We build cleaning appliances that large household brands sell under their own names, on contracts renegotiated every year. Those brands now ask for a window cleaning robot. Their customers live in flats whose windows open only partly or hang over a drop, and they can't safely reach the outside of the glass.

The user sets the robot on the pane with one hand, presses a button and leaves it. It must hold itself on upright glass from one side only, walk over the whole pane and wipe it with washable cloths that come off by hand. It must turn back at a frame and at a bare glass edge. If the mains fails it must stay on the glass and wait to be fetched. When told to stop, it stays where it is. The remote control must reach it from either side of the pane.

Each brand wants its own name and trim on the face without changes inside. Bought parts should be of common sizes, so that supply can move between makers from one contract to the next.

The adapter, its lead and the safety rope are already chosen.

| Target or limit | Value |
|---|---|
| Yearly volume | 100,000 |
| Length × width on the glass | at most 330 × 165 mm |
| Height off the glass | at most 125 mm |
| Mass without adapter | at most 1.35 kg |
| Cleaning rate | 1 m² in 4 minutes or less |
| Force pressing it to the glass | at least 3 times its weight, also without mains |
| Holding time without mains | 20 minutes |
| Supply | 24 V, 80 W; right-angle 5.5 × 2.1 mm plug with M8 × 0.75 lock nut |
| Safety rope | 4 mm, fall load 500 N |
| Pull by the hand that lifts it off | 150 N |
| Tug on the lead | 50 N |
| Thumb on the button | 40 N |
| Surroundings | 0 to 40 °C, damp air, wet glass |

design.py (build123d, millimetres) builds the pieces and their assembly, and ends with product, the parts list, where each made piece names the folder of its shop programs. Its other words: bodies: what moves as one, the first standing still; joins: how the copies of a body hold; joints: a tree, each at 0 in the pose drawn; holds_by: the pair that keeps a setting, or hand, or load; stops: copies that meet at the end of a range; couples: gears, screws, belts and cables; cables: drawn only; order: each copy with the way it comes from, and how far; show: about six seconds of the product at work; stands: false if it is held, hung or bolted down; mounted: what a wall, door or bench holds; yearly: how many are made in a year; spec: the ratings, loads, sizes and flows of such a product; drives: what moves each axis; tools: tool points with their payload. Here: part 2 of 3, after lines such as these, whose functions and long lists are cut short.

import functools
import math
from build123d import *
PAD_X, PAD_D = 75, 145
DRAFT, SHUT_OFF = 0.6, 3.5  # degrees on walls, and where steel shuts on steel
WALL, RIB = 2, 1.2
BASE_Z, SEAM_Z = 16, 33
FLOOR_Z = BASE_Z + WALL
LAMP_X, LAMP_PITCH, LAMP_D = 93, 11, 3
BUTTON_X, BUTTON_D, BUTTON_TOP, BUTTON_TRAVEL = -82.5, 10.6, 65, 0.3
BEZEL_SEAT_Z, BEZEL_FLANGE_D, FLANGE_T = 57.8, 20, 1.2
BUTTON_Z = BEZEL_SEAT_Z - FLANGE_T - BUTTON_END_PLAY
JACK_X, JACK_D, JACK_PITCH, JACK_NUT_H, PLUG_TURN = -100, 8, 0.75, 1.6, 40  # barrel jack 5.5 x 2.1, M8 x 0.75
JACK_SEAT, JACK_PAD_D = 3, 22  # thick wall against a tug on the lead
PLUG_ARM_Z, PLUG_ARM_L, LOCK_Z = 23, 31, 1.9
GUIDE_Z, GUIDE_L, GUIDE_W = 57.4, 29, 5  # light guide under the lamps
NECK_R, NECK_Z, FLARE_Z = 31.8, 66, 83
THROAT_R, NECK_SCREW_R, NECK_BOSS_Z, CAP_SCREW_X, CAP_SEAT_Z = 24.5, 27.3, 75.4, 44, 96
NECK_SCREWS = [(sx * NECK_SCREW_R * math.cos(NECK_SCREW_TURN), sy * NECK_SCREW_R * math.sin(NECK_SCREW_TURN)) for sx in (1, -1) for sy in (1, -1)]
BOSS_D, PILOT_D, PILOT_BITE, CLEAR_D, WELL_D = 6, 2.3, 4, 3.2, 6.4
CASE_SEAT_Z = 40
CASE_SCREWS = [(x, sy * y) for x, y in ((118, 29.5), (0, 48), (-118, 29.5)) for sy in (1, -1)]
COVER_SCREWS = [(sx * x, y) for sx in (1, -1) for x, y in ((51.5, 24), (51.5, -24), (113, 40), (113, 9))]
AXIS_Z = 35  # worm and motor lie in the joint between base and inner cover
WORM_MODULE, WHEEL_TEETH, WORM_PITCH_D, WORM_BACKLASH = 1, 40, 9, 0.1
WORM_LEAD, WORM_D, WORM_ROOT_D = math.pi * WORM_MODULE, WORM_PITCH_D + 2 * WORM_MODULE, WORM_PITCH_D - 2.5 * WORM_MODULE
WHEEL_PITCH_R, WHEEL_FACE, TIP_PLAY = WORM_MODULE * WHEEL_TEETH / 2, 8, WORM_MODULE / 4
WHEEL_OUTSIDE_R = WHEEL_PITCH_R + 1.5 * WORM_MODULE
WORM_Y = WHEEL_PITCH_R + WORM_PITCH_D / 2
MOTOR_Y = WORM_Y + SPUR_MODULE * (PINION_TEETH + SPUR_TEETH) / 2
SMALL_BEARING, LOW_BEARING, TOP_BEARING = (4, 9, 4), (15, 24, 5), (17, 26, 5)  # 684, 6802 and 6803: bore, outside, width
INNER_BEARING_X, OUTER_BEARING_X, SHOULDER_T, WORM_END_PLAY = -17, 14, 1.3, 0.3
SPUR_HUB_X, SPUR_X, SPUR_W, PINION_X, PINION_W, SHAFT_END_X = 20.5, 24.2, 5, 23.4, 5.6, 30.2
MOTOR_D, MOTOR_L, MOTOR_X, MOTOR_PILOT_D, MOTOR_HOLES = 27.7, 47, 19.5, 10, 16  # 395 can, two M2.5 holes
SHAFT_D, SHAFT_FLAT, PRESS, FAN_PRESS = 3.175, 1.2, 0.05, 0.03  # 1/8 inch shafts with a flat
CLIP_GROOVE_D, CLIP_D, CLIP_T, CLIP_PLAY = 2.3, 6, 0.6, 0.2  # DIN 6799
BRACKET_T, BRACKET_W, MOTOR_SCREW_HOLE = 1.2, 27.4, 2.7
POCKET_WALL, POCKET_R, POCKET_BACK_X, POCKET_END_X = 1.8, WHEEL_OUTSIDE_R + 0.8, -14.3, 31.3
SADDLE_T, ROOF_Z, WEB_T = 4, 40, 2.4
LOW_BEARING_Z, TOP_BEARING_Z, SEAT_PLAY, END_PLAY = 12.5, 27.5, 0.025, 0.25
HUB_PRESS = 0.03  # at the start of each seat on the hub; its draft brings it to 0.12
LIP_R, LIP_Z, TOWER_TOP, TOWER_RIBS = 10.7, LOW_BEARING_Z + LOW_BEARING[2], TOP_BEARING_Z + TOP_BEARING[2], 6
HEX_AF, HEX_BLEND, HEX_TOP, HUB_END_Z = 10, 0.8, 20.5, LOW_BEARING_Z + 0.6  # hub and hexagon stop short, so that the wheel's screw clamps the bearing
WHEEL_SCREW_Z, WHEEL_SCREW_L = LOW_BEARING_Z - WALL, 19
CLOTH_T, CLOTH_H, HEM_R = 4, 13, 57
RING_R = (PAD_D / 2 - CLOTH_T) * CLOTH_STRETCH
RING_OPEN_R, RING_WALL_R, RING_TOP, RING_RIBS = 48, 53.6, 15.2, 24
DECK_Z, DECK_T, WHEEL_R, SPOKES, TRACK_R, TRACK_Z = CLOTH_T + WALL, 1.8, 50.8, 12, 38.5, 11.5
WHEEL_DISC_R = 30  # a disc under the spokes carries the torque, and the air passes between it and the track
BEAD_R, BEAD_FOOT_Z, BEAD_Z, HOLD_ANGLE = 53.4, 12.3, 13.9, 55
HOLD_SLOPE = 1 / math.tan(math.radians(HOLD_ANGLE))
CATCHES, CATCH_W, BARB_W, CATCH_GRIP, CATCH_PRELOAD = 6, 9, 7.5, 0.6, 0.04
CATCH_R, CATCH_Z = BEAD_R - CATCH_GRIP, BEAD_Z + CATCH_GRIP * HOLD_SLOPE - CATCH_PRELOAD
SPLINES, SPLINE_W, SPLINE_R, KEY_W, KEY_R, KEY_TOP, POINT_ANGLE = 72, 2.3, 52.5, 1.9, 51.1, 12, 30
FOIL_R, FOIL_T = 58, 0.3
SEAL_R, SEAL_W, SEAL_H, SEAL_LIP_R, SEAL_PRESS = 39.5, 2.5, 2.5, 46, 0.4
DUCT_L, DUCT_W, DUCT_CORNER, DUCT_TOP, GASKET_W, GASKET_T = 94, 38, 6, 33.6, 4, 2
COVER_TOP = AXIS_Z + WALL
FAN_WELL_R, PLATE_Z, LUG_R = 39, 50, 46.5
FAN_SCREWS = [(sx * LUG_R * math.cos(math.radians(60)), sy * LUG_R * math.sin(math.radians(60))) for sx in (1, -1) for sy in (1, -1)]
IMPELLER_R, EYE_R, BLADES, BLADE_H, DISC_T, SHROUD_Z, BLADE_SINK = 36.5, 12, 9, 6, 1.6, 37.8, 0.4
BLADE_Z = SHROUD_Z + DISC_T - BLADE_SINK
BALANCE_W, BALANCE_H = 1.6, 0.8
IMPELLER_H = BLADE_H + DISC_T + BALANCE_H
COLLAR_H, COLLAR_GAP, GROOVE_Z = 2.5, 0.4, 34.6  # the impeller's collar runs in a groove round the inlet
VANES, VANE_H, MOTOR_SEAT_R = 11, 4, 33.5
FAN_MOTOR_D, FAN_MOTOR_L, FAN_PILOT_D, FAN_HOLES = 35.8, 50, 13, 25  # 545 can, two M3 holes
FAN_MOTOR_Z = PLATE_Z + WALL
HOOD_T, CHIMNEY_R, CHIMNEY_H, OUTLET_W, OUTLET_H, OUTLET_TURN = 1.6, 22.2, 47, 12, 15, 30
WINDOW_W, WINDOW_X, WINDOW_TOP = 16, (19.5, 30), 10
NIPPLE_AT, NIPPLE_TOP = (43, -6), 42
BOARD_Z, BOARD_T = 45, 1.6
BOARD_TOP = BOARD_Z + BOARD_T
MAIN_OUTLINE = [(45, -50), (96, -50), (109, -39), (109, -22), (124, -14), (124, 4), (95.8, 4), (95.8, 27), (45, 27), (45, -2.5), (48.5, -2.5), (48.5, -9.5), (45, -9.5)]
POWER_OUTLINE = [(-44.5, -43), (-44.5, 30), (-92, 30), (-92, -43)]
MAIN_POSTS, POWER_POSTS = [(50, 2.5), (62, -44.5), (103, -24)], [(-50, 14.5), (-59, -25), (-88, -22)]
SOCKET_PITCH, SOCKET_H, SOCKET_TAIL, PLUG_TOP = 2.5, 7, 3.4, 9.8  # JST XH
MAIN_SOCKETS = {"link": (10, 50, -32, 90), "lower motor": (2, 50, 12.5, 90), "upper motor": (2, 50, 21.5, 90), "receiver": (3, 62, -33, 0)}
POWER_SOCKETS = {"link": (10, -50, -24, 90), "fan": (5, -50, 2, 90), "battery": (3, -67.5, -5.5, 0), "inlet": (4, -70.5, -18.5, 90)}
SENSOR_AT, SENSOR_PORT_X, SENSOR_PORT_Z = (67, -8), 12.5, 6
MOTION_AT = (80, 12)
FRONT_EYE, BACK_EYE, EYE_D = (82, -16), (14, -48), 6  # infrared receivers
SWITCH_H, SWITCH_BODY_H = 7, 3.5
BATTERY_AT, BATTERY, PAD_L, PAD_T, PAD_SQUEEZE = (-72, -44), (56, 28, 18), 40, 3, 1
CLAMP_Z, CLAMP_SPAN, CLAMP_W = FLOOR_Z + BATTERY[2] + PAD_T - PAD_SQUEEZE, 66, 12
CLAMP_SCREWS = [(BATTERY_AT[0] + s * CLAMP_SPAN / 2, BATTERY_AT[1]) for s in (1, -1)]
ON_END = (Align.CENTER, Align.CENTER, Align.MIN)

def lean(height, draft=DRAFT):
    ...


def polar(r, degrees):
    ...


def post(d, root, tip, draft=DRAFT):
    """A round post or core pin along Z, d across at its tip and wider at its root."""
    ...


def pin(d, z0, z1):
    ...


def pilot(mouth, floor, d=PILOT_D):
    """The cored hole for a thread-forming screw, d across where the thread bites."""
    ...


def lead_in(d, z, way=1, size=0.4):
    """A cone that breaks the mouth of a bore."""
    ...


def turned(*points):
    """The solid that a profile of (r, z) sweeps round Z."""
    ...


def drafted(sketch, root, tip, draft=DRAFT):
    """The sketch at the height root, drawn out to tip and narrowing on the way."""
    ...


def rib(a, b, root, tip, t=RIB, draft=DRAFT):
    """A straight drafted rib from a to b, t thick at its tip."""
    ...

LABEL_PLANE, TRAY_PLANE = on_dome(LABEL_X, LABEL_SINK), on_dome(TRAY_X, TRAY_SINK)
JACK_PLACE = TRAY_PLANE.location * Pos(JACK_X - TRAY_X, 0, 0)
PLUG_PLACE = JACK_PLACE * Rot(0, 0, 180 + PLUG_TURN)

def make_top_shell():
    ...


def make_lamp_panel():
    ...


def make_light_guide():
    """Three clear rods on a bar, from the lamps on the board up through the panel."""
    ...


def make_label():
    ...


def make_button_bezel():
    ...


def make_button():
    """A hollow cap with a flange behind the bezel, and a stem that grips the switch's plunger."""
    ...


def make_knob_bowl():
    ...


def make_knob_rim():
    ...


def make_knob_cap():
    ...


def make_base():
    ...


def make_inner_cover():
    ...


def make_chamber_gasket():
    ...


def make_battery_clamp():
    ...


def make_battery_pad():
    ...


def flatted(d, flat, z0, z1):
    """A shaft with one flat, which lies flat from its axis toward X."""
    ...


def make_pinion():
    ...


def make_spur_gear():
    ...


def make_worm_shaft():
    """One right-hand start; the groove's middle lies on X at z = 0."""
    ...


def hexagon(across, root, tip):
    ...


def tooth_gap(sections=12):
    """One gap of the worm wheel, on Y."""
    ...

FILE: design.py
def make_worm_wheel():
    """A half-throated wheel: its teeth wrap the worm from below and touch it along lines, and are open above, where the mould leaves and the worm is laid in.

    The hollow hub has seats for two bearings and a hexagon socket for the wheel.
    """
    low, top, under, over = AXIS_Z - WHEEL_FACE / 2, AXIS_Z + WHEEL_FACE / 2, AXIS_Z - WEB_T / 2, AXIS_Z + WEB_T / 2
    throat, rim, floor = WORM_ROOT_D / 2 + TIP_PLAY, WHEEL_PITCH_R - 1.25 * WORM_MODULE - 2.2, HEX_TOP + 0.5
    small, large = (LOW_BEARING[0] + HUB_PRESS) / 2, (TOP_BEARING[0] + HUB_PRESS) / 2
    with BuildPart() as part:
        with BuildSketch(Plane.XZ):
            with BuildLine():
                wrap = RadiusArc((WHEEL_OUTSIDE_R, AXIS_Z - math.sqrt(throat**2 - (WORM_Y - WHEEL_OUTSIDE_R) ** 2)), (WORM_Y - throat, AXIS_Z), throat)
                Polyline(wrap @ 1, (WORM_Y - throat - lean(top - AXIS_Z), top), (rim + 0.1, top), (rim, over), (0, over), (0, under), (rim, under), (rim + 0.1, low), (WHEEL_OUTSIDE_R, low), wrap @ 0)
            make_face()
        revolve(axis=Axis.Z)
        with PolarLocations(0, WHEEL_TEETH, 180 / WHEEL_TEETH):
            add(tooth_gap(), mode=Mode.SUBTRACT)
        add(turned((0, HUB_END_Z), (small - 0.3, HUB_END_Z), (small, HUB_END_Z + 0.6), (small + lean(LIP_Z - HUB_END_Z - 0.6), LIP_Z), (large - 0.3, LIP_Z),
                   (large - 0.15, TOP_BEARING_Z), (large, TOP_BEARING_Z + 0.6), (large + lean(TOP_BEARING[2] - 0.6), TOWER_TOP), (large + 1, TOWER_TOP), (large + 1.05, AXIS_Z), (0, AXIS_Z)))
        add(turned((0, over), (0, TOWER_TOP), (3.1, TOWER_TOP), (3.25, floor + WALL), (6.2, floor + WALL), (6.6, over)), mode=Mode.SUBTRACT)
        add([hexagon(HEX_AF + 0.15, HUB_END_Z, floor), lead_in(HEX_AF + 0.8, HUB_END_Z, size=0.5), pilot(floor, TOWER_TOP - 1.8, 2.8)], mode=Mode.SUBTRACT)
    return part.part


def make_motor_bracket():
    with BuildPart() as part:
        with BuildSketch() as plan:
            Circle(BRACKET_W / 2)
            Rectangle(BRACKET_W, AXIS_Z - FLOOR_Z, align=(Align.CENTER, Align.MAX))
            fillet(plan.vertices().group_by(Axis.Y)[0], 1)
            Circle(MOTOR_PILOT_D / 2 + 0.05, mode=Mode.SUBTRACT)
            with GridLocations(0, MOTOR_HOLES, 1, 2):
                Circle(MOTOR_SCREW_HOLE / 2, mode=Mode.SUBTRACT)
        extrude(amount=BRACKET_T)
    return part.part


# ---------------------------------------------------------------- pads

def pointed(width, root, tip):
    """The outline across a key or spline, in the plane YZ: drafted from its root, and pointed at its tip."""
    shoulder = tip - math.copysign(width / 2 / math.tan(math.radians(POINT_ANGLE)), tip - root)
    foot = width / 2 + lean(shoulder - root)
    with BuildSketch(Plane.YZ) as outline:
        Polygon((-foot, root), (foot, root), (width / 2, shoulder), (0, tip), (-width / 2, shoulder), align=None)
    return outline.sketch


def make_wheel():
    """A ribbed disc, joined by its spokes to a rim with a track for the lip seal, a bead for the ring's catches, and splines all round for its keys"""
    inner, under, top = WHEEL_R - WALL, TRACK_Z - DECK_T, BEAD_Z + (BEAD_R - SPLINE_R) * HOLD_SLOPE
    with BuildPart() as spline:
        extrude(pointed(SPLINE_W, BEAD_FOOT_Z + 0.2, DECK_Z).moved(Pos(WHEEL_R - 0.4, 0, 0)), 3, dir=(2, 0, 1))
        add(post(2 * SPLINE_R - 0.1, BEAD_FOOT_Z + 0.2, DECK_Z), mode=Mode.INTERSECT)
    with BuildPart() as drive:
        add(hexagon(HEX_AF, LOW_BEARING_Z, HEX_TOP))
        add(turned((0, LOW_BEARING_Z), (HEX_AF, LOW_BEARING_Z), (HEX_AF / 2 - 0.4, HEX_TOP), (0, HEX_TOP)), mode=Mode.INTERSECT)
    with BuildPart() as part:
        add(turned((TRACK_R, DECK_Z), (TRACK_R + 1.5, DECK_Z), (TRACK_R + 1.6, under), (inner - 0.1, under), (inner, DECK_Z), (WHEEL_R - 0.1, DECK_Z), (WHEEL_R, BEAD_FOOT_Z),
                   (SPLINE_R + 0.1, BEAD_FOOT_Z), (BEAD_R, BEAD_Z - 0.2), (BEAD_R, BEAD_Z), (SPLINE_R, top), (inner + 0.6, top), (inner + 0.3, TRACK_Z), (TRACK_R + 0.1, TRACK_Z)))
        with PolarLocations(0, SPLINES, 180 / SPLINES):
            add(spline.part)
        add([post(LOW_BEARING[0] + 2.4, DECK_Z, LOW_BEARING_Z), drive.part])
        fillet(part.edges().filter_by(GeomType.LINE).filter_by_position(Axis.Z, LOW_BEARING_Z - 0.01, LOW_BEARING_Z + 0.01).sort_by_distance((0, 0, LOW_BEARING_Z))[:6], HEX_BLEND)
        add(post(2 * WHEEL_DISC_R, DECK_Z, DECK_Z + WALL))
        with PolarLocations(0, SPOKES):
            add(rib((7.5, 0), (TRACK_R + 0.8, 0), DECK_Z, TRACK_Z - 0.1, 1.4))
        add([post(12.6, DECK_Z, WHEEL_SCREW_Z, 3), post(3.8, WHEEL_SCREW_Z, HEX_TOP)], mode=Mode.SUBTRACT)
    return part.part


def catch_window():
    """The opening under a catch of the cleaning ring, up to the barb's holding face."""
    back = RING_WALL_R + 0.1
    with BuildPart() as part:
        add(turned((CATCH_R - 1.2, CLOTH_T - 1), (back + 0.1, CLOTH_T - 1), (back, CATCH_Z - (back - CATCH_R) * HOLD_SLOPE), (CATCH_R, CATCH_Z), (CATCH_R - 0.55, CATCH_Z)))
        add(rib((RING_OPEN_R - 2, 0), (RING_R, 0), CLOTH_T - 1, CATCH_Z + 0.1, BARB_W + 0.2, SHUT_OFF), mode=Mode.INTERSECT)
    return part.part


def make_cleaning_ring():
    """A ribbed flange that carries the cloth, and a collar with six keys for the torque and six catches, ramped so that a hand peels it off"""
    rim_top, collar = CLOTH_H - CLOTH_T, RING_WALL_R + 1.15
    with BuildPart() as barb:
        add(turned((RING_WALL_R + 0.5, CATCH_Z - 1), (RING_WALL_R + 0.5, RING_TOP), (CATCH_R + 0.5, RING_TOP), (CATCH_R, CATCH_Z + 0.25), (CATCH_R, CATCH_Z - 1)))
        add(rib((RING_OPEN_R, 0), (RING_R, 0), CLOTH_T, RING_TOP + 1, BARB_W), mode=Mode.INTERSECT)
    with BuildPart() as key:
        extrude(pointed(KEY_W, DECK_Z, KEY_TOP).moved(Pos(KEY_R, 0, 0)), RING_WALL_R + 0.6 - KEY_R, dir=(1, 0, 0))
        add(post(2 * KEY_R + 0.1, KEY_TOP, DECK_Z), mode=Mode.SUBTRACT)
    with BuildPart() as part:
        with BuildSketch(Plane.XZ) as profile:
            Polygon((RING_OPEN_R, CLOTH_T), (RING_R, CLOTH_T), (RING_R, CLOTH_T + 1), (RING_R - 0.08, rim_top), (RING_R - 2.4, rim_top), (RING_R - 2.5, DECK_Z), (collar + 0.05, DECK_Z),
                    (collar - 0.05, RING_TOP), (RING_WALL_R + 0.1, RING_TOP), (RING_WALL_R, DECK_Z), (RING_OPEN_R, DECK_Z), align=None)
            fillet(profile.vertices().sort_by_distance((RING_R, rim_top))[0], 1.8)
            fillet(profile.vertices().sort_by_distance((RING_R, CLOTH_T))[0], 0.8)
            fillet(profile.vertices().sort_by_distance((collar, DECK_Z))[0], 0.5)
        revolve(axis=Axis.Z)
        with BuildSketch(Plane.XY.offset(DECK_Z)):
            with PolarLocations((collar + RING_R - 2.3) / 2, RING_RIBS, 180 / RING_RIBS):
                Rectangle(RING_R - collar - 1.5, RIB)
        extrude(amount=rim_top - DECK_Z - 0.1)
        with BuildSketch(Plane.XY.offset(CLOTH_T)):
            with PolarLocations(RING_OPEN_R, 3 * CATCHES, 60 / CATCHES):
                Rectangle(4, 2)
        extrude(amount=WALL)
        with PolarLocations(0, CATCHES):
            add(barb.part)
            add(catch_window(), mode=Mode.SUBTRACT)
            add([rib((RING_WALL_R - 2, y), (collar + 1, y), BASE_Z, DECK_Z, 1.2) for y in (-CATCH_W / 2 - 0.7, CATCH_W / 2 + 0.7)], mode=Mode.SUBTRACT)
        with PolarLocations(0, CATCHES, 180 / CATCHES):
            add(key.part)
        add(pin(2 * FOIL_R + 0.6, CLOTH_T, CLOTH_T + FOIL_T), mode=Mode.SUBTRACT)
    return part.part


def make_ring_foil():
    """Shuts the windows under the catches, which would let air past the cloth"""
    with BuildPart() as part:
        with BuildSketch():
            Circle(FOIL_R)
            Circle(RING_OPEN_R - 0.5, mode=Mode.SUBTRACT)
        extrude(amount=FOIL_T)
    return part.part


def cloth_shape(depth):
    """The pad as a solid, depth under the cloth's outer face."""
    r = PAD_D / 2 - depth
    with BuildPart() as part:
        with BuildSketch(Plane.XZ) as profile:
            Polygon((0, depth), (r, depth), (r, CLOTH_H - depth), (0, CLOTH_H - depth), align=None)
            fillet(profile.vertices().sort_by_distance((r, CLOTH_H))[0], CLOTH_T + 1.9 - depth)
            fillet(profile.vertices().sort_by_distance((r, 0))[0], CLOTH_T + 0.8 - depth)
        revolve(axis=Axis.Z)
    return part.part


def cloth_inside(top):
    """The room in the cloth, open through the hem up to top."""
    with BuildPart() as part:
        add([cloth_shape(CLOTH_T), pin(2 * HEM_R, CLOTH_H / 2, top)])
        fillet(part.edges().filter_by(GeomType.CIRCLE).sort_by_distance((0, 0, CLOTH_H - CLOTH_T))[0], CLOTH_T - 0.1)
    return part.part


def make_cloth():
    with BuildPart() as part:
        add(cloth_shape(0))
        add(cloth_inside(CLOTH_H), mode=Mode.SUBTRACT)
    return part.part


def make_lip_seal():
    """A soft lip that the vacuum lays on the wheel's greased track with about 2.5 N, a drag of 0.05 N m"""
    heel, edge = BASE_Z - SEAL_H, TRACK_Z - SEAL_PRESS
    with BuildPart() as part:
        add(turned((SEAL_R, BASE_Z), (SEAL_R, heel), (SEAL_R + SEAL_W - 0.6, heel), (SEAL_LIP_R, edge), (SEAL_LIP_R + 0.4, edge + 0.7), (SEAL_R + SEAL_W, heel + 0.7), (SEAL_R + SEAL_W, BASE_Z)))
    return part.part


# ---------------------------------------------------------------- fan

def blade_outline(t):
    """One blade, swept back against the fan's way of turning."""
    with BuildSketch() as plan:
        with BuildLine(mode=Mode.PRIVATE):
            camber = ThreePointArc(polar(EYE_R + 1.6, 0), polar(24, -36), polar(IMPELLER_R - 1.6, -63))
        SlotArc(camber, t)
    return plan.sketch


def make_impeller():
    """The blade tips run at 74 m/s, which gives 3.15 kPa before losses. The bead on the back is stock for balancing."""
    back, bead = BLADE_H + DISC_T, IMPELLER_R - 0.6
    with BuildPart() as part:
        add(pin(2 * IMPELLER_R, BLADE_H, back))
        with PolarLocations(0, BLADES):
            add(drafted(blade_outline(RIB + 0.2), BLADE_H, 0, 1.2))
        add(turned((0, 0), (3.2, 0), (3.6, BLADE_H - 1.5), (4.6, BLADE_H), (4.6, IMPELLER_H), (0, IMPELLER_H)))
        add(turned((bead - BALANCE_W, back), (bead, back), (bead - 0.1, IMPELLER_H), (bead - BALANCE_W + 0.1, IMPELLER_H)))
        add([flatted(SHAFT_D - FAN_PRESS, SHAFT_FLAT, 0, IMPELLER_H), lead_in(SHAFT_D, IMPELLER_H, -1)], mode=Mode.SUBTRACT)
    return part.part


def make_impeller_shroud():
    """The impeller's front disc: grooves set it on the blades for welding, and its collar runs in the inlet's groove."""
    with BuildPart() as part:
        add(turned((EYE_R, -COLLAR_H), (EYE_R + RIB, -COLLAR_H), (EYE_R + RIB, 0), (IMPELLER_R, 0), (IMPELLER_R, DISC_T), (EYE_R, DISC_T)))
        with BuildSketch(Plane.XY.offset(DISC_T)):
            with PolarLocations(0, BLADES):
                add(blade_outline(RIB + 0.05))
        extrude(amount=-BLADE_SINK, mode=Mode.SUBTRACT)
    return part.part


def fan_lugs(inner_r):
    """A rim with four lugs for the fan's screws."""
    with BuildSketch() as plan:
        Circle(FAN_WELL_R + POCKET_WALL + 0.2)
        for x, y in FAN_SCREWS:
            with Locations((x * 0.92, y * 0.92)):
                SlotCenterToCenter(0.16 * LUG_R, BOSS_D + 1, rotation=math.degrees(math.atan2(y, x)))
        with Locations(*FAN_SCREWS):
            Circle(CLEAR_D / 2 + 0.1, mode=Mode.SUBTRACT)
        Circle(inner_r, mode=Mode.SUBTRACT)
    return plan.sketch


def make_fan_plate():
    """The motor's seat, joined to the rim by the vanes that turn the air inward."""
    gap_r = FAN_WELL_R - 1.7
    with BuildPart() as part:
        extrude(fan_lugs(gap_r), WALL, dir=(0, 0, 1))
        add(pin(2 * MOTOR_SEAT_R, 0, WALL))
        add(turned((gap_r, 0), (gap_r, -2), (FAN_WELL_R - 0.5, -2), (FAN_WELL_R - 0.14, -1.4), (FAN_WELL_R - 0.12, 0)))
        with PolarLocations(0, VANES):
            add(rib(polar(CHIMNEY_R + 0.5, 28), polar(FAN_WELL_R - 0.5, 0), 0, WALL + VANE_H, 1.3))
        with BuildSketch():
            Circle(FAN_PILOT_D / 2 + 0.05)
            with GridLocations(FAN_HOLES, 0, 2, 1):
                Circle(3.4 / 2)
        extrude(amount=WALL, mode=Mode.SUBTRACT)
    return part.part


def hood_shape(grow):
    """The inside of the exhaust hood, grown by a wall."""
    r, deck = FAN_WELL_R + 0.1 + grow, VANE_H + 0.15 + grow
    top, knee = CHIMNEY_H + (not grow), CHIMNEY_H - OUTLET_H - 1
    upper = CHIMNEY_R + grow - lean(knee - deck)
    return turned((0, 0), (r + 0.1, 0), (r, deck), (CHIMNEY_R + 1.5 + grow * 0.4, deck), (CHIMNEY_R + grow, deck + 1.5 - grow * 0.6), (upper, knee),
                  (upper - lean(top - knee, SHUT_OFF), top), (0, top))


def hood_windows():
    """Two openings at the chimney's foot; the fan's plug passes either."""
    return [rib((s * WINDOW_X[0], 0), (s * WINDOW_X[1], 0), VANE_H - 1, WINDOW_TOP, WINDOW_W, SHUT_OFF) for s in (1, -1)]


def make_exhaust_hood():
    """Gathers the air over the vanes. Two thirds go up along the motor, with its leads, to four openings in the knob.

    One third, about 0.9 l/s, leaves by the windows and cools the boards, the battery and the drive motors.
    """
    with BuildPart() as part:
        add(hood_shape(HOOD_T))
        extrude(fan_lugs(FAN_WELL_R), WALL, dir=(0, 0, 1))
        add([hood_shape(0), *hood_windows()], mode=Mode.SUBTRACT)
        with BuildSketch(*[Plane.YZ.rotated((0, 0, s * OUTLET_TURN)) for s in (1, -1)]) as outlet:
            with Locations((0, CHIMNEY_H - OUTLET_H)):
                Trapezoid(OUTLET_W + 2, OUTLET_H, 86, rotation=180, align=(Align.CENTER, Align.MAX))
            fillet(outlet.vertices().group_by(Axis.Y)[0], 3)
        extrude(amount=FAN_WELL_R, both=True, mode=Mode.SUBTRACT)
    return part.part


# ---------------------------------------------------------------- boards

def socket_pins(ways, x, y, turn):
    """Where each way of a socket lies, from pin 1 on."""
    return [(x + u, y + v) for u, v in (polar((k - (ways - 1) / 2) * SOCKET_PITCH, turn) for k in range(ways))]


def bare_board(outline, posts, sockets):
    with BuildPart() as part:
        with BuildSketch() as plan:
            Polygon(*outline, align=None)
            fillet(plan.vertices(), 1)
            with Locations(*posts):
                Circle(CLEAR_D / 2, mode=Mode.SUBTRACT)
            with Locations(*[place for socket in sockets.values() for place in socket_pins(*socket)]):
                Circle(0.5, mode=Mode.SUBTRACT)
        extrude(amount=BOARD_T, dir=(0, 0, 1))
    return part.part


def make_main_board():
    return bare_board(MAIN_OUTLINE, MAIN_POSTS, MAIN_SOCKETS)


def make_power_board():
    return bare_board(POWER_OUTLINE, POWER_POSTS, POWER_SOCKETS)


# ---------------------------------------------------------------- bought parts

def make_screw(d, length, head_d, head_h, point):
    """A pan head with a cross recess; point is the length of the tip's taper."""
    with BuildPart() as part:
        add(turned((0, -length), (d * (0.1 if point > 1 else 0.38), -length), (d / 2, point - length), (d / 2, 0), (head_d / 2, 0), (head_d / 2, head_h), (0, head_h)))
        fillet(part.edges().filter_by(GeomType.CIRCLE).group_by(Axis.Z)[-1], head_h * 0.55)
        with BuildSketch(Plane.XY.offset(head_h)):
            Rectangle(d, d / 4)
            Rectangle(d / 4, d)
        extrude(amount=-head_h * 0.6, mode=Mode.SUBTRACT)
    return part.part


def make_inner_ring(bore, outside, width):
    with BuildPart() as part:
        add(pin(bore + 0.32 * (outside - bore), 0, width))
        add(pin(bore, 0, width), mode=Mode.SUBTRACT)
    return part.part


def make_outer_ring(bore, outside, width):
    """With its balls and shields."""
    r, race, shield = outside / 2, outside / 2 - 0.16 * (outside - bore), bore / 2 + 0.16 * (outside - bore) + 0.05
    with BuildPart() as part:
        add(turned((race, 0), (r - 0.15, 0), (r, 0.15), (r, width - 0.15), (r - 0.15, width), (race, width), (race, width - 0.3), (shield, width - 0.3), (shield, 0.3), (race, 0.3)))
    return part.part


def make_motor(d, length, pilot_d, holes, thread, tags):
    """A brushed can motor with its magnets: face at z = 0, two tapped holes along Y, two tags at the back."""
    with BuildPart() as part:
        add(pin(d, -length, 0))
        fillet(part.edges().filter_by(GeomType.CIRCLE), 0.8)
        add([pin(pilot_d, 0, pilot_d / 4), pin(pilot_d, -length - 2.5, -length)])
        with Locations(*[(x, y, -length) for x, y in tags]):
            Box(2.8, 0.5, 4, align=(Align.CENTER, Align.CENTER, Align.MAX))
        add([pin(0.72 * d + 0.8, 3 - length, -5), pin(SHAFT_D + 0.05, -length - 1.5, pilot_d)], mode=Mode.SUBTRACT)
        with GridLocations(0, holes, 1, 2):
            add(pin(thread, -4.5, 0), mode=Mode.SUBTRACT)
    return part.part


def make_rotor(d, length, flat_from, groove):
    """Armature, commutator, and a shaft with a flat and a groove for the clip."""
    land = groove + CLIP_T + 0.05
    with BuildPart() as part:
        add([pin(SHAFT_D, -length - 1, flat_from), pin(0.72 * d, 14 - length, -9), pin(0.28 * d, 3.1 - length, -5.1)])
        add([flatted(SHAFT_D, SHAFT_FLAT, flat_from, groove), pin(CLIP_GROOVE_D, groove, land), flatted(SHAFT_D, SHAFT_FLAT, land, land + 0.8)])
    return part.part


def make_clip():
    with BuildPart() as part:
        with BuildSketch():
            Circle(CLIP_D / 2)
            Circle(CLIP_GROOVE_D / 2, mode=Mode.SUBTRACT)
            Rectangle(CLIP_D, 0.85 * CLIP_GROOVE_D, align=(Align.MIN, Align.CENTER), mode=Mode.SUBTRACT)
        extrude(amount=CLIP_T)
    return part.part


def make_battery():
    with BuildPart() as part:
        Box(*BATTERY, align=ON_END)
        fillet(part.edges().filter_by(Axis.X), 2)
    return part.part


def make_jack():
    """A panel jack 5.5 x 2.1: flange and body behind the shell, threaded nose in front."""
    with BuildPart() as part:
        add(turned((0, -JACK_SEAT - 8), (4.4, -JACK_SEAT - 8), (4.4, -JACK_SEAT - 1.5), (5, -JACK_SEAT - 1.5), (5, -JACK_SEAT), (JACK_D / 2, -JACK_SEAT),
                   (JACK_D / 2, 6), (2.8, 6), (2.8, -4), (1, -4), (1, 4.5), (0, 4.5)))
        with Locations((0, 0, -JACK_SEAT - 8)), GridLocations(4, 0, 2, 1):
            Box(2, 0.5, 3.5, align=(Align.CENTER, Align.CENTER, Align.MAX))
    return part.part


def make_jack_nut():
    with BuildPart() as part:
        with BuildSketch():
            RegularPolygon(5.2, 6, major_radius=False)
            Circle(JACK_D / 2, mode=Mode.SUBTRACT)
        extrude(amount=JACK_NUT_H)
    return part.part


def make_plug():
    """A right-angle barrel plug with its ribbed sleeve along X."""
    with BuildPart() as part:
        add(turned((1.05, -3.5), (2.75, -3.5), (2.75, 6.2), (3.6, 6.2), (3.6, 11), (5, 11), (5, PLUG_ARM_Z + 4), (4, PLUG_ARM_Z + 5), (0, PLUG_ARM_Z + 5), (0, 5), (1.05, 5)))
        with BuildSketch(Plane.YZ):
            with Locations((0, PLUG_ARM_Z)):
                RectangleRounded(9.6, 9.6, 3)
        extrude(amount=16)
        sleeve = turned((0, 16), (3.2, 16), (2.4, PLUG_ARM_L), (0, PLUG_ARM_L)).fuse(*[pin(9 - 0.6 * k, 17.2 + 3.6 * k, 19.4 + 3.6 * k) for k in range(4)])
        add(sleeve.moved(Pos(0, 0, PLUG_ARM_Z) * Rot(0, 90, 0)))
    return part.part


def make_plug_nut():
    """The plug's knurled lock nut."""
    with BuildPart() as part:
        add(turned((JACK_D / 2, LOCK_Z), (5.6, LOCK_Z), (6, LOCK_Z + 0.4), (6, 7), (5, 7.6), (4.6, 7.6), (4.6, 11), (3.6, 11), (3.6, 6.2), (JACK_D / 2, 6.2)))
        with BuildSketch(Plane.XY.offset(LOCK_Z)):
            with PolarLocations(6.1, 30):
                Rectangle(0.6, 0.6, rotation=45)
        extrude(amount=6, mode=Mode.SUBTRACT)
    return part.part


def plug_body(ways, tight=0.0):
    """A plug housing with the rib that keys it."""
    with BuildPart() as part:
        with BuildSketch(Plane.XY.offset(2)):
            Rectangle(ways * SOCKET_PITCH + 0.6 - tight, 3.4 - tight)
            with Locations((0, -2.1)):
                Rectangle(1.4, 1.2)
        extrude(amount=PLUG_TOP - 2)
    return part.part


def make_socket(ways):
    with BuildPart() as part:
        with Locations((0, -0.5)):
            Box(ways * SOCKET_PITCH + 2.4, 5.75, SOCKET_H, align=ON_END)
        add(plug_body(ways, PRESS), mode=Mode.SUBTRACT)
        with GridLocations(SOCKET_PITCH, 0, ways, 1):
            Box(0.64, 0.64, SOCKET_TAIL, align=(Align.CENTER, Align.CENTER, Align.MAX))
    return part.part


def make_lead_plug(ways):
    with BuildPart() as part:
        add(plug_body(ways))
        with Locations((0, 0, PLUG_TOP - 1)):
            Box(ways * SOCKET_PITCH + 2.2, 3.4, 1, align=ON_END)
    return part.part


def make_switch():
    with BuildPart() as part:
        Box(6, 6, SWITCH_BODY_H, align=ON_END)
        with GridLocations(7.5, 4.5, 2, 2):
            Box(1.6, 0.7, 0.3, align=ON_END)
        add(pin(3.6, 2 - BUTTON_TRAVEL, SWITCH_BODY_H), mode=Mode.SUBTRACT)
    return part.part


def make_plunger():
    with BuildPart() as part:
        add(pin(3.5, 2, SWITCH_H))
    return part.part


def make_pressure_sensor():
    """Two side ports: one takes the tube, the other is open to the air."""
    with BuildPart() as part:
        Box(12, 12, 8, align=ON_END)
        add([Solid.make_cylinder(1.3, SENSOR_PORT_X, Plane((0, y, SENSOR_PORT_Z), z_dir=(-1, 0, 0))) for y in (2, -2)])
        with GridLocations(2.54, 15, 4, 2):
            Box(1, 3.2, 0.4, align=ON_END)
    return part.part


def make_motion_sensor():
    """Gyroscope and accelerometer in one chip."""
    with BuildPart() as part:
        Box(2.5, 3, 0.8, align=ON_END)
    return part.part


def make_receiver():
    """An infrared receiver on its back, lens up."""
    with BuildPart() as part:
        Box(7, 5, 2.8, align=ON_END)
        with Locations((0, 0, 2.8)):
            Sphere(2)
    return part.part


# ---------------------------------------------------------------- places

ON_GLASS = Pos(0, 0, PAD_D / 2) * Rot(90, 0, 0) * Rot(0, -90, 0)  # level on the pane, as it starts and walks, lamps to the user's right
FLIP = Rot(180, 0, 0)
ENDS = (1, -1)  # upper and lower drive, named as if the lamps were up


def at(x, y, z):
    return ON_GLASS * Pos(x, y, z)


def point(x, y, z):
    return [-z, -x, PAD_D / 2 + y]


def way(x, y, z):
    return [-z, -x, y]


def shaft(s, x, y):
    """A place on a shaft of the drive at end s: Z outward along the shaft, X toward the pad's axis."""
    return ON_GLASS * Plane((s * (PAD_X + x), y, AXIS_Z), x_dir=(0, -1, 0), z_dir=(s, 0, 0)).location


def on_board(sockets, ways):
    return [at(x, y, BOARD_TOP) * Rot(0, 0, turn) for n, x, y, turn in sockets.values() if n == ways]


SOCKETS = {f"{board} {name}": socket for board, sockets in (("main", MAIN_SOCKETS), ("power", POWER_SOCKETS)) for name, socket in sockets.items()}
WAYS = sorted({socket[0] for socket in SOCKETS.values()})
MOTOR_TAGS, FAN_TAGS = [(0, 10), (0, -10)], [(0, 12), (0, -12)]
PINION_CLIP_X, FAN_CLIP_Z = PINION_X + PINION_W + CLIP_PLAY, BLADE_Z - CLIP_PLAY
FAN_PLACE = at(0, 0, FAN_MOTOR_Z) * FLIP * Rot(0, 0, 90)

if __name__ == "__main__":
    cloth, ring, wheel, seal, worm_wheel = make_cloth(), make_cleaning_ring(), make_wheel(), make_lip_seal(), make_worm_wheel()
    worm, spur, pinion, bracket = make_worm_shaft(), make_spur_gear(), make_pinion(), make_motor_bracket()
    motor = make_motor(MOTOR_D, MOTOR_L, MOTOR_PILOT_D, MOTOR_HOLES, 2.5, MOTOR_TAGS)
    rotor = make_rotor(MOTOR_D, MOTOR_L, PINION_X - MOTOR_X, PINION_CLIP_X - MOTOR_X)
    fan_motor = make_motor(FAN_MOTOR_D, FAN_MOTOR_L, FAN_PILOT_D, FAN_HOLES, 3, [(-y, -x) for x, y in FAN_TAGS])
    fan_rotor = make_rotor(FAN_MOTOR_D, FAN_MOTOR_L, FAN_MOTOR_Z - BLADE_Z - IMPELLER_H, FAN_MOTOR_Z - FAN_CLIP_Z)
    low_outer, low_inner = make_outer_ring(*LOW_BEARING), make_inner_ring(*LOW_BEARING)
    top_outer, top_inner = make_outer_ring(*TOP_BEARING), make_inner_ring(*TOP_BEARING)
    small_outer, small_inner = make_outer_ring(*SMALL_BEARING), make_inner_ring(*SMALL_BEARING)
    short_screw, long_screw, wheel_screw = make_screw(2.9, 9.5, 5.5, 2.4, 2.3), make_screw(2.9, 13, 5.5, 2.4, 2.3), make_screw(3.5, WHEEL_SCREW_L, 6.6, 2.9, 2.8)
    motor_screw, fan_motor_screw = make_screw(2.5, 4, 5, 2.1, 0.3), make_screw(3, 5, 5.6, 2.4, 0.35)
    sockets, plugs = {n: make_socket(n) for n in WAYS}, {n: make_lead_plug(n) for n in WAYS}
    receiver, clip, foil = make_receiver(), make_clip(), make_ring_foil()
    assembly = Compound(children=[
        ON_GLASS * make_base(),  # Base-1
        ON_GLASS * make_top_shell(),  # Top shell-1
        ON_GLASS * make_knob_bowl(),  # Knob bowl-1
        ON_GLASS * make_knob_rim(),  # Knob rim-1
        ON_GLASS * make_knob_cap(),  # Knob cap-1
        ON_GLASS * make_lamp_panel(),  # Lamp panel-1
        at(LAMP_X, 0, GUIDE_Z) * make_light_guide(),  # Light guide-1
        ON_GLASS * LABEL_PLANE.location * make_label(),  # Label-1
        at(BUTTON_X, 0, BEZEL_SEAT_Z) * make_button_bezel(),  # Button bezel-1
        at(BUTTON_X, 0, BUTTON_Z) * make_button(),  # Button-1
        ON_GLASS * JACK_PLACE * make_jack(),  # Jack-1
        ON_GLASS * JACK_PLACE * make_jack_nut(),  # Jack nut-1
        ON_GLASS * PLUG_PLACE * make_plug(),  # Supply plug-1
        ON_GLASS * PLUG_PLACE * make_plug_nut(),  # Plug lock nut-1
        *[at(s * PAD_X, 0, 0) * cloth for s in ENDS],  # Cloth
        *[at(s * PAD_X, 0, 0) * ring for s in ENDS],  # Cleaning ring
        *[at(s * PAD_X, 0, CLOTH_T) * foil for s in ENDS],  # Ring foil
        *[at(s * PAD_X, 0, 0) * wheel for s in ENDS],  # Wheel
        *[at(s * PAD_X, 0, WHEEL_SCREW_Z) * FLIP * wheel_screw for s in ENDS],  # Wheel screw
        *[at(s * PAD_X, 0, 0) * seal for s in ENDS],  # Lip seal
        *[at(s * PAD_X, 0, LOW_BEARING_Z) * low_outer for s in ENDS],  # Hub bearing
        *[at(s * PAD_X, 0, LOW_BEARING_Z) * low_inner for s in ENDS],  # Hub bearing inner ring
        *[at(s * PAD_X, 0, TOP_BEARING_Z) * top_outer for s in ENDS],  # Gear bearing
        *[at(s * PAD_X, 0, TOP_BEARING_Z) * top_inner for s in ENDS],  # Gear bearing inner ring
        *[at(s * PAD_X, 0, 0) * worm_wheel for s in ENDS],  # Worm wheel
        *[shaft(s, 0, WORM_Y) * worm for s in ENDS],  # Worm shaft
        *[shaft(s, x, WORM_Y) * small_outer for s in ENDS for x in (INNER_BEARING_X, OUTER_BEARING_X)],  # Worm bearing
        *[shaft(s, x, WORM_Y) * small_inner for s in ENDS for x in (INNER_BEARING_X, OUTER_BEARING_X)],  # Worm bearing inner ring
        *[shaft(s, SPUR_HUB_X, WORM_Y) * spur for s in ENDS],  # Spur gear
        *[shaft(s, PINION_X, MOTOR_Y) * pinion for s in ENDS],  # Pinion
        *[shaft(s, MOTOR_X, MOTOR_Y) * motor for s in ENDS],  # Drive motor
        *[shaft(s, MOTOR_X, MOTOR_Y) * rotor for s in ENDS],  # Drive rotor
        *[shaft(s, MOTOR_X, MOTOR_Y) * Rot(0, 0, 90 + 90 * s) * bracket for s in ENDS],  # Motor bracket
        *[shaft(s, MOTOR_X + BRACKET_T, MOTOR_Y) * Pos(0, k * MOTOR_HOLES / 2) * motor_screw for s in ENDS for k in (1, -1)],  # Motor screw
        at(0, 0, AXIS_Z - GASKET_T) * make_chamber_gasket(),  # Chamber gasket-1
        ON_GLASS * make_inner_cover(),  # Inner cover-1
        *[at(x, y, COVER_TOP) * short_screw for x, y in COVER_SCREWS],  # Cover screw
        at(0, 0, PLATE_Z) * make_fan_plate(),  # Fan plate-1
        FAN_PLACE * fan_motor,  # Fan motor-1
        FAN_PLACE * Rot(0, 0, -90) * fan_rotor,  # Fan rotor-1
        *[at(k * FAN_HOLES / 2, 0, PLATE_Z) * FLIP * fan_motor_screw for k in (1, -1)],  # Fan motor screw
        at(0, 0, BLADE_Z) * make_impeller(),  # Impeller-1
        at(0, 0, SHROUD_Z) * make_impeller_shroud(),  # Impeller shroud-1
        *[place * clip for place in [shaft(s, PINION_CLIP_X, MOTOR_Y) for s in ENDS] + [at(0, 0, FAN_CLIP_Z) * FLIP]],  # Shaft clip
        at(0, 0, FAN_MOTOR_Z) * make_exhaust_hood(),  # Exhaust hood-1
        *[at(x, y, FAN_MOTOR_Z + WALL) * long_screw for x, y in FAN_SCREWS],  # Fan screw
        at(*BATTERY_AT, FLOOR_Z) * make_battery(),  # Battery-1
        at(*BATTERY_AT, CLAMP_Z - PAD_T) * make_battery_pad(),  # Battery pad-1
        at(*BATTERY_AT, CLAMP_Z) * make_battery_clamp(),  # Battery clamp-1
        *[at(x, y, CLAMP_Z + WALL) * short_screw for x, y in CLAMP_SCREWS],  # Clamp screw
        at(0, 0, BOARD_Z) * make_main_board(),  # Main board-1
        at(0, 0, BOARD_Z) * make_power_board(),  # Power board-1
        *[at(x, y, BOARD_TOP) * short_screw for x, y in MAIN_POSTS + POWER_POSTS],  # Board screw
        *[place * sockets[2] for place in on_board(SOCKETS, 2)],  # Socket 2-way
        *[place * sockets[3] for place in on_board(SOCKETS, 3)],  # Socket 3-way
        *[place * sockets[4] for place in on_board(SOCKETS, 4)],  # Socket 4-way
        *[place * sockets[5] for place in on_board(SOCKETS, 5)],  # Socket 5-way
        *[place * sockets[10] for place in on_board(SOCKETS, 10)],  # Socket 10-way
        *[place * plugs[2] for place in on_board(SOCKETS, 2)],  # Plug 2-way

        *[place * plugs[3] for place in on_board(SOCKETS, 3)],  # Plug 3-way
        *[place * plugs[4] for place in on_board(SOCKETS, 4)],  # Plug 4-way
        *[place * plugs[5] for place in on_board(SOCKETS, 5)],  # Plug 5-way
        *[place * plugs[10] for place in on_board(SOCKETS, 10)],  # Plug 10-way
        at(BUTTON_X, 0, BOARD_TOP) * make_switch(),  # Switch-1
        at(BUTTON_X, 0, BOARD_TOP) * make_plunger(),  # Switch plunger-1
        at(*SENSOR_AT, BOARD_TOP) * make_pressure_sensor(),  # Pressure sensor-1
        at(*MOTION_AT, BOARD_TOP) * make_motion_sensor(),  # Motion sensor-1
        at(*FRONT_EYE, BOARD_TOP) * receiver,  # Infrared receiver-1
        at(*BACK_EYE, FLOOR_Z + 2.8) * FLIP * receiver,  # Infrared receiver-2
        *[at(x, y, NECK_Z - WALL) * FLIP * short_screw for x, y in NECK_SCREWS],  # Neck screw
        *[at(s * CAP_SCREW_X, 0, CAP_SEAT_Z) * FLIP * short_screw for s in ENDS],  # Cap screw
        *[at(x, y, CASE_SEAT_Z) * FLIP * long_screw for x, y in CASE_SCREWS],  # Case screw
    ])


# ---------------------------------------------------------------- leads

WIRE_D, TUBE_D, CORD_D = 1.3, 3.5, 3.6  # the wires are AWG 22
LOOP_X, LOOP_Z = -120, (26, 52)  # slack in the jack's lead, so that the shell can be lifted and the lead unplugged
PLUG_Z = BOARD_TOP + PLUG_TOP - 1.2
RUN_Z = PLUG_Z + 3.15 * WIRE_D  # the leads run over the hood at this height


def lead(finish, *corners, d=WIRE_D):
    """A lead along straight runs between corners, with bends of just over three diameters."""
    corners = [Vector(c) for c in corners]
    runs = [(b - a).normalized() for a, b in zip(corners, corners[1:])]
    marks = [(corners[0], runs[0])]
    for corner, u, v in zip(corners[1:], runs, runs[1:]):
        reach = 3.1 * d * math.tan(math.radians(u.get_angle(v) / 2))
        marks += [(corner - u * reach, u), (corner + v * reach, v)]
    marks.append((corners[-1], runs[-1]))
    marks = [m for m, before in zip(marks, [None] + marks) if not before or (m[0] - before[0]).length > 0.3]
    return {"d": d, "finish": finish, "through": [["body", point(*p), way(*u)] for p, u in marks]}


def down_to(x, y):
    return [(x, y, RUN_Z), (x, y, PLUG_Z)]


def ways(name):
    return enumerate(socket_pins(*SOCKETS[name]))


def on_jack(place, *local):
    return tuple((place * Pos(*local)).position)


def harness():
    colours = ["red plastic", "black plastic", "yellow plastic"] + ["white plastic"] * 5
    tag_x, tag_z, fan_top = PAD_X + MOTOR_X - MOTOR_L - 4, [AXIS_Z + y for _, y in MOTOR_TAGS], FAN_MOTOR_Z + FAN_MOTOR_L + 2.6
    leads = [lead("black rubber", *[on_jack(PLUG_PLACE, PLUG_ARM_L + x, 0, PLUG_ARM_Z) for x in (0, 14)], d=CORD_D),
             lead("white silicone", (*NIPPLE_AT, NIPPLE_TOP - 0.5), (*NIPPLE_AT, BOARD_TOP + SENSOR_PORT_Z), (SENSOR_AT[0] - SENSOR_PORT_X + 0.5, NIPPLE_AT[1], BOARD_TOP + SENSOR_PORT_Z), d=TUBE_D)]
    for k, (x, y) in ways("power inlet"):
        tag = on_jack(JACK_PLACE, 4 * (k // 2) - 2, -0.25, -JACK_SEAT - 9.4 - 1.4 * (k % 2))
        loop = [(tag[0], y, tag[2]), (tag[0], y, LOOP_Z[0]), (LOOP_X, y, LOOP_Z[0]), (LOOP_X, y, LOOP_Z[1]), (x - 22, y, LOOP_Z[1])]
        leads.append(lead(colours[k // 2], tag, *loop, (x - 6, y, RUN_Z), *down_to(x, y)))
    for k, (x, y) in ways("power battery"):
        start = BATTERY_AT[1] - BATTERY[1] / 2 + 4
        leads.append(lead(colours[k], (x, start, FLOOR_Z + BATTERY[2]), (x, start, RUN_Z - 10), (x, start + 10, RUN_Z), *down_to(x, y)))
    for (k, (x0, y0)), (_, (x1, y1)) in zip(ways("power link"), ways("main link")):
        lane, colour = y1 - 0.75 * k, colours[1 if k < 2 else 0 if k > 7 else 3]
        leads.append(lead(colour, *down_to(x0, y0)[::-1], (x0 + 8, y0, RUN_Z), (-12, lane, RUN_Z), (12, lane, RUN_Z), (x1 - 8, y1, RUN_Z), *down_to(x1, y1)))
    # The fan's leads go down inside the chimney, where the shell can't meet them, and out of the hood's window; the middle way is empty
    for k, (x, y) in ways("power fan"):
        if side := (k > 2) - (k < 2):
            lane, drop = 1.45 * (k - 2 - side / 2), 2.6 - CHIMNEY_R
            tag = (-0.25, side * FAN_TAGS[0][1] + (0.75 if k in (1, 4) else -0.75), fan_top)
            leads.append(lead(colours[side < 0], tag, (drop, lane, fan_top), (drop, lane, RUN_Z), (drop - 8, lane, RUN_Z), (x + 7, y, RUN_Z), *down_to(x, y)))
    for k, (x, y) in ways("main upper motor"):
        rise, z = tag_x - 7.5 + 3 * k, tag_z[1 - k]
        leads.append(lead(colours[k], (tag_x, MOTOR_Y, z), (rise, MOTOR_Y, z), (rise, MOTOR_Y, RUN_Z), (rise + 3, y, RUN_Z), *down_to(x, y)))
    for k, (x, y) in ways("main lower motor"):
        rise, z, lane = 4.5 + 3 * k - tag_x, tag_z[k], 27.5 + k * SOCKET_PITCH
        leads.append(lead(colours[k], (-tag_x, MOTOR_Y, z), (rise, MOTOR_Y, z), (rise, MOTOR_Y, RUN_Z), (k - 17, lane, RUN_Z), (9 + k, lane, RUN_Z), (35 + k, y, RUN_Z), *down_to(x, y)))
    for k, (x, y) in ways("main receiver"):
        end, edge, z = (BACK_EYE[1] + 1.5 * (1 - k), FLOOR_Z + 1.4), MAIN_OUTLINE[0][1] - 4, FLOOR_Z + 7 - 2 * k
        leads.append(lead(colours[2 - k], (BACK_EYE[0] + 3.5, *end), (BACK_EYE[0] + 10, *end), (BACK_EYE[0] + 24, edge, z), (x, edge, z), (x, edge, 52), (x, y - 7, RUN_Z), *down_to(x, y)))
    return leads


# ---------------------------------------------------------------- product

UP, DOWN = way(0, 0, 1), way(0, 0, -1)


def copies(name, first, last=None):
    return [f"{name}-{k}" for k in range(first, (last or first) + 1)]


def put(names, source=UP, travel=60):
    return {"put": [names] if isinstance(names, str) else names, "from": source, "travel": travel}


def group(name, first, *steps):
    return {"group": name, "steps": [{"put": [first] if isinstance(first, str) else first}, *steps]}


def put_in(steps):
    """Every copy that the steps name."""
    return [name for step in steps for name in (put_in(step["steps"]) if "group" in step else step["put"]) if name[0] != "@"]


def bearing(name, k):
    return [f"{name}-{k}", f"{name} inner ring-{k}"]


def hub_steps(k):
    return [group(f"hub {k}", f"Worm wheel-{k}", put(bearing("Gear bearing", k), DOWN, 30)), put(f"@hub {k}"), put(bearing("Hub bearing", k), DOWN, 20)]


def drive_steps(k, s):
    """Worm and motor are built apart and laid in together, in mesh."""
    out, back = way(s, 0, 0), way(-s, 0, 0)
    return [group(f"motor {k}", [f"Drive motor-{k}", f"Drive rotor-{k}"], put(f"Motor bracket-{k}", out, 20), put(copies("Motor screw", 2 * k - 1, 2 * k), out, 20), put(f"Pinion-{k}", out, 20),
                  put(f"Shaft clip-{k}", way(0, 1, 0), 15)),
            group(f"drive {k}", f"Worm shaft-{k}", put(bearing("Worm bearing", 2 * k - 1), back, 20), put(bearing("Worm bearing", 2 * k), out, 25), put(f"Spur gear-{k}", out, 20), put(f"@motor {k}", back, 70)),
            put(f"@drive {k}")]


def pad_steps(k):
    return [put(f"Wheel-{k}", DOWN, 30), put(f"Wheel screw-{k}", DOWN, 30),
            group(f"pad {k}", f"Cleaning ring-{k}", put(f"Ring foil-{k}", DOWN, 20), put(f"Cloth-{k}", DOWN, 30)), put(f"@pad {k}", DOWN, 30)]


SOCKET_COPIES = {name: f"{n}-way-{[other for other in SOCKETS if SOCKETS[other][0] == n].index(name) + 1}" for name, (n, *_) in SOCKETS.items()}
BOARD_SOCKETS = {board: [f"Socket {copy}" for name, copy in SOCKET_COPIES.items() if name.startswith(board)] for board in ("main", "power")}
JACK_OUT = way(*TRAY_PLANE.z_dir)

ORDER = [
    {"put": ["Base-1"]},
    put(copies("Lip seal", 1, 2), DOWN, 20),
    put("Infrared receiver-2"),
    *hub_steps(1), *hub_steps(2),
    *drive_steps(1, 1), *drive_steps(2, -1),  # the gears and the seals' lips are greased here
    group("cover", "Inner cover-1", put("Chamber gasket-1", DOWN, 20)), put("@cover"),
    put(copies("Cover screw", 1, len(COVER_SCREWS))),
    group("impeller", "Impeller-1", put("Impeller shroud-1", DOWN, 20)),
    # On its motor the impeller is balanced to G6.3, by milling its bead through the gaps in the plate
    group("fan", "Fan plate-1", put(["Fan motor-1", "Fan rotor-1"], UP, 30), put(copies("Fan motor screw", 1, 2), DOWN, 30), put("@impeller", DOWN, 30),
          {"put": ["Shaft clip-3"], "path": [way(-CLIP_D, 0, 0), way(0, 0, -20)]}), put("@fan"),
    put("Exhaust hood-1"), put(copies("Fan screw", 1, len(FAN_SCREWS))),
    put("Battery-1"), group("clamp", "Battery clamp-1", put("Battery pad-1", DOWN, 20)), put("@clamp"), put(copies("Clamp screw", 1, 2)),
    group("main board", "Main board-1", put(BOARD_SOCKETS["main"] + ["Pressure sensor-1", "Motion sensor-1", "Infrared receiver-1"], UP, 20)), put("@main board"),
    group("power board", "Power board-1", put(BOARD_SOCKETS["power"], UP, 20), put(["Switch-1", "Switch plunger-1"], UP, 20)), put("@power board"),
    put(copies("Board screw", 1, len(MAIN_POSTS + POWER_POSTS))),
    # The tube goes on with the plugs; the inlet plug hangs on the shell's jack, and goes in as the shell is lowered
    put("Button-1"), put([f"Plug {copy}" for copy in SOCKET_COPIES.values()]),
    group("knob", "Knob bowl-1", put("Knob rim-1", UP, 20), put("Knob cap-1", UP, 20), put(copies("Cap screw", 1, 2), DOWN, 40)),
    group("shell", "Top shell-1", put(["Light guide-1", "Button bezel-1"], DOWN, 45), put(["Lamp panel-1", "Label-1"], UP, 20), put("Jack-1", [-v for v in JACK_OUT], 45), put("Jack nut-1", JACK_OUT, 20),
          put("@knob", UP, 20), put(copies("Neck screw", 1, len(NECK_SCREWS)), DOWN, 50)),
    put("@shell", UP, 90), put(copies("Case screw", 1, len(CASE_SCREWS)), DOWN, 50),
    *pad_steps(1), *pad_steps(2),
    put(["Supply plug-1", "Plug lock nut-1"], JACK_OUT, 20),
]

PADS = {name: [f"{piece}-{k}" for piece in ("Cloth", "Cleaning ring", "Ring foil", "Wheel", "Wheel screw", "Hub bearing inner ring", "Gear bearing inner ring", "Worm wheel")]
        for name, k in (("lower pad", 2), ("upper pad", 1))}
DRIVES = [("upper", 1, 1), ("lower", 2, -1)]
MOVING = {**PADS,
          **{f"{end} worm": [f"Worm shaft-{k}", f"Spur gear-{k}", *copies("Worm bearing inner ring", 2 * k - 1, 2 * k)] for end, k, _ in DRIVES},
          **{f"{end} rotor": [f"Drive rotor-{k}", f"Pinion-{k}", f"Shaft clip-{k}"] for end, k, _ in DRIVES},
          "fan": ["Fan rotor-1", "Impeller-1", "Impeller shroud-1", "Shaft clip-3"], "button": ["Button-1", "Switch plunger-1"]}


def made(folder, material, finish, **more):
    return {"folder": folder, "material": material, "finish": finish, **more}


def bought(name, finish, grams, **more):
    return {"bought": name, "finish": finish, "grams": grams, **more}


def tapped(d, pitch, spacing):
    return [{"male": False, "d": d, "pitch": pitch, "from": [0, y, 0], "to": [0, y, -4.5]} for y in (spacing / 2, -spacing / 2)]


def jack_thread(male, z0, z1):
    return [{"male": male, "d": JACK_D, "pitch": JACK_PITCH, "from": [0, 0, z0], "to": [0, 0, z1]}]


WHITE, BLACK = "#f1f1f6 plastic", "#1c1c1f plastic"
DRIVE_MOTOR = "RS-395 brushed DC motor 24 V 0.9 A, 15.5 W, 8200 rpm, 18 mN m, with suppression capacitors, shaft with flat and groove"
FAN_MOTOR = "RS-545 brushed DC motor 12 V 2.5 A, 22 W, 20000 rpm, 10.5 mN m, with suppression capacitors, shaft with flat and groove"
SUPPLY_PLUG = "right-angle locking DC plug 5.5 x 2.1 on the lead of the 24 V 80 W adapter"
SWITCH = "tactile switch 6 x 6 x 7, 4 N"
PAD_RPM, FAN_RPM = 70, 20000

product = {
    "name": "Window cleaning robot",
    "yearly": 100000,
    "pieces": {
        "Top shell": made("top_shell", "ABS", WHITE),
        "Base": made("base", "ABS", BLACK),
        "Knob bowl": made("knob_bowl", "ABS", WHITE),
        "Knob rim": made("knob_rim", "ABS", "chrome"),
        "Knob cap": made("knob_cap", "ABS", WHITE),
        "Lamp panel": made("lamp_panel", "PC", "#3a3f4a plastic"),
        "Light guide": made("light_guide", "PC", "clear"),
        "Label": made("label", "PET", "black plastic"),
        "Button bezel": made("button_bezel", "ABS", "#2c2c30 plastic"),
        "Button": made("button", "ABS", WHITE),
        "Cloth": made("cloth", "fabric", "#77767a fabric"),
        "Cleaning ring": made("cleaning_ring", "ABS", BLACK),
        "Ring foil": made("ring_foil", "PET", "black plastic"),
        "Wheel": made("wheel", "ABS", BLACK),
        "Lip seal": made("lip_seal", "rubber EPDM", "black rubber"),
        "Worm wheel": made("worm_wheel", "acetal (POM)", "#ece8dc plastic"),
        "Worm shaft": made("worm_shaft", "free-cutting steel 11SMnPb30", "steel"),
        "Spur gear": made("spur_gear", "PA6", "#e6dfc4 plastic"),
        "Pinion": made("pinion", "acetal (POM)", "#ece8dc plastic"),
        "Motor bracket": made("motor_bracket", "galvanised steel DX51D", "zinc steel"),
        "Chamber gasket": made("chamber_gasket", "foam", "dark grey foam"),
        "Inner cover": made("inner_cover", "ABS", "#55565b plastic"),
        "Fan plate": made("fan_plate", "PA6-GF30", BLACK),
        "Impeller": made("impeller", "PC-ABS", "#8d9096 plastic"),
        "Impeller shroud": made("impeller_shroud", "PC-ABS", "#8d9096 plastic"),
        "Exhaust hood": made("exhaust_hood", "ABS", "#55565b plastic"),
        "Battery clamp": made("battery_clamp", "ABS", BLACK),
        "Battery pad": made("battery_pad", "foam", "dark grey foam"),
        "Main board": made("main_board", "FR4", "green"),
        "Power board": made("power_board", "FR4", "green"),
        "Drive motor": bought(DRIVE_MOTOR, "zinc steel", 62, threads=tapped(2.5, 0.45, MOTOR_HOLES)),
        "Drive rotor": bought(DRIVE_MOTOR, "copper", 30),
        "Fan motor": bought(FAN_MOTOR, "zinc steel", 108, threads=tapped(3, 0.5, FAN_HOLES)),
        "Fan rotor": bought(FAN_MOTOR, "copper", 52),
        "Hub bearing": {"bought": "BEARING 6802"},  # 2RS, so that no air passes it
        "Hub bearing inner ring": {"bought": "BEARING 6802"},
        "Gear bearing": {"bought": "BEARING 6803"},
        "Gear bearing inner ring": {"bought": "BEARING 6803"},
        "Worm bearing": {"bought": "BEARING 684"},
        "Worm bearing inner ring": {"bought": "BEARING 684"},
        "Battery": bought("lithium-ion battery 4S 14.8 V 0.5 Ah with protection circuit and thermistor", "#2a58b0 plastic", 56),
        "Jack": bought("panel DC jack 5.5 x 2.1, 5 A, nose M8 x 0.75", "nickel", 4, threads=jack_thread(True, 0, 6)),
        "Jack nut": bought("panel nut M8 x 0.75", "nickel", 0.6, threads=jack_thread(False, 0, JACK_NUT_H)),
        "Supply plug": bought(SUPPLY_PLUG, "#232326 plastic", 6),
        "Plug lock nut": bought(SUPPLY_PLUG, "nickel", 3.5, threads=jack_thread(False, LOCK_Z, 6.2)),
        **{f"Socket {n}-way": bought(f"JST XH header B{n}B-XH-A, 3 A a contact", "white plastic", 0.15 * n) for n in WAYS},
        **{f"Plug {n}-way": bought(f"JST XH keyed housing XHP-{n} with crimp contacts", "#e9e4d4 plastic", 0.12 * n) for n in WAYS},
        "Switch": bought(SWITCH, "black plastic", 0.3),
        "Switch plunger": bought(SWITCH, "black plastic", 0.1),
        "Pressure sensor": bought("differential pressure sensor XGZP6899D, 5 kPa", "black plastic", 1.5),
        "Motion sensor": bought("six-axis motion sensor, gyroscope and accelerometer, LGA-14 2.5 x 3", "black plastic", 0.02),
        "Infrared receiver": bought("infrared receiver TSOP38238", "black plastic", 0.3),
        **{f"{use} screw": {"bought": "TAPPING 2.9x9.5"} for use in ("Cover", "Clamp", "Board", "Neck", "Cap")},
        **{f"{use} screw": {"bought": "TAPPING 2.9x13"} for use in ("Fan", "Case")},
        "Wheel screw": {"bought": f"TAPPING 3.5x{WHEEL_SCREW_L}"},
        "Motor screw": {"bought": "ISO7045 M2.5x4"},
        "Fan motor screw": {"bought": "ISO7045 M3x5"},
        "Shaft clip": {"bought": "DIN6799 2.3"},
    },
    "bodies": {**MOVING, "body": [name for name in put_in(ORDER) if not any(name in names for names in MOVING.values())]},
    "joins": [
        *[[f"{a}-{k}", b if b[-1].isdigit() else f"{b}-{k}", how] for k in (1, 2) for a, b, how in (
            ("Hub bearing inner ring", "Worm wheel", "press"), ("Gear bearing inner ring", "Worm wheel", "press"), ("Lip seal", "Base-1", "glue"), ("Spur gear", "Worm shaft", "press"),
            ("Pinion", "Drive rotor", "press"), ("Cleaning ring", "Wheel", "snap"), ("Ring foil", "Cleaning ring", "glue"))],
        *[[f"Worm bearing inner ring-{k}", f"Worm shaft-{(k + 1) // 2}", "press"] for k in range(1, 5)],
        ["Impeller-1", "Fan rotor-1", "press"], ["Impeller shroud-1", "Impeller-1", "weld"],  # ultrasonic
        ["Chamber gasket-1", "Inner cover-1", "glue"], ["Battery pad-1", "Battery clamp-1", "glue"], ["Infrared receiver-2", "Base-1", "glue"],
        *[[f"{piece}-1", "Top shell-1", "glue"] for piece in ("Lamp panel", "Label", "Light guide", "Button bezel")],
        ["Button-1", "Switch plunger-1", "press"],
        *[[name, "Main board-1", "solder"] for name in BOARD_SOCKETS["main"] + ["Pressure sensor-1", "Motion sensor-1", "Infrared receiver-1"]],
        *[[name, "Power board-1", "solder"] for name in BOARD_SOCKETS["power"] + ["Switch-1"]],
        *[[f"Plug {copy}", f"Socket {copy}", "press"] for copy in SOCKET_COPIES.values()],  # held by contacts and a detent, and pulled by hand
    ],
    "joints": [
        {"name": "lower pad", "type": "hinge", "on": "lower pad", "moves": "body", "at": point(-PAD_X, 0, LOW_BEARING_Z), "axis": UP},
        {"name": "upper pad", "type": "hinge", "on": "body", "moves": "upper pad", "at": point(PAD_X, 0, LOW_BEARING_Z), "axis": UP},
        {"name": "fan", "type": "hinge", "on": "body", "moves": "fan", "at": point(0, 0, FAN_MOTOR_Z), "axis": UP},
        *[{"name": f"{end} {part}", "type": "hinge", "on": "body", "moves": f"{end} {part}", "at": point(s * (PAD_X + x), y, AXIS_Z), "axis": way(s, 0, 0)}
          for end, _, s in DRIVES for part, x, y in (("worm", 0, WORM_Y), ("rotor", MOTOR_X, MOTOR_Y))],
        # The switch's own dome returns the button, and its upper stop lies inside the switch
        {"name": "button", "type": "slide", "on": "body", "moves": "button", "at": point(BUTTON_X, 0, BEZEL_SEAT_Z), "axis": UP, "range": [-BUTTON_TRAVEL, 0], "holds_by": ["Switch-1", "Switch plunger-1"]},
    ],
    "stops": [{"joint": "button", "at": -BUTTON_TRAVEL, "between": ["Switch plunger-1", "Switch-1"]}],
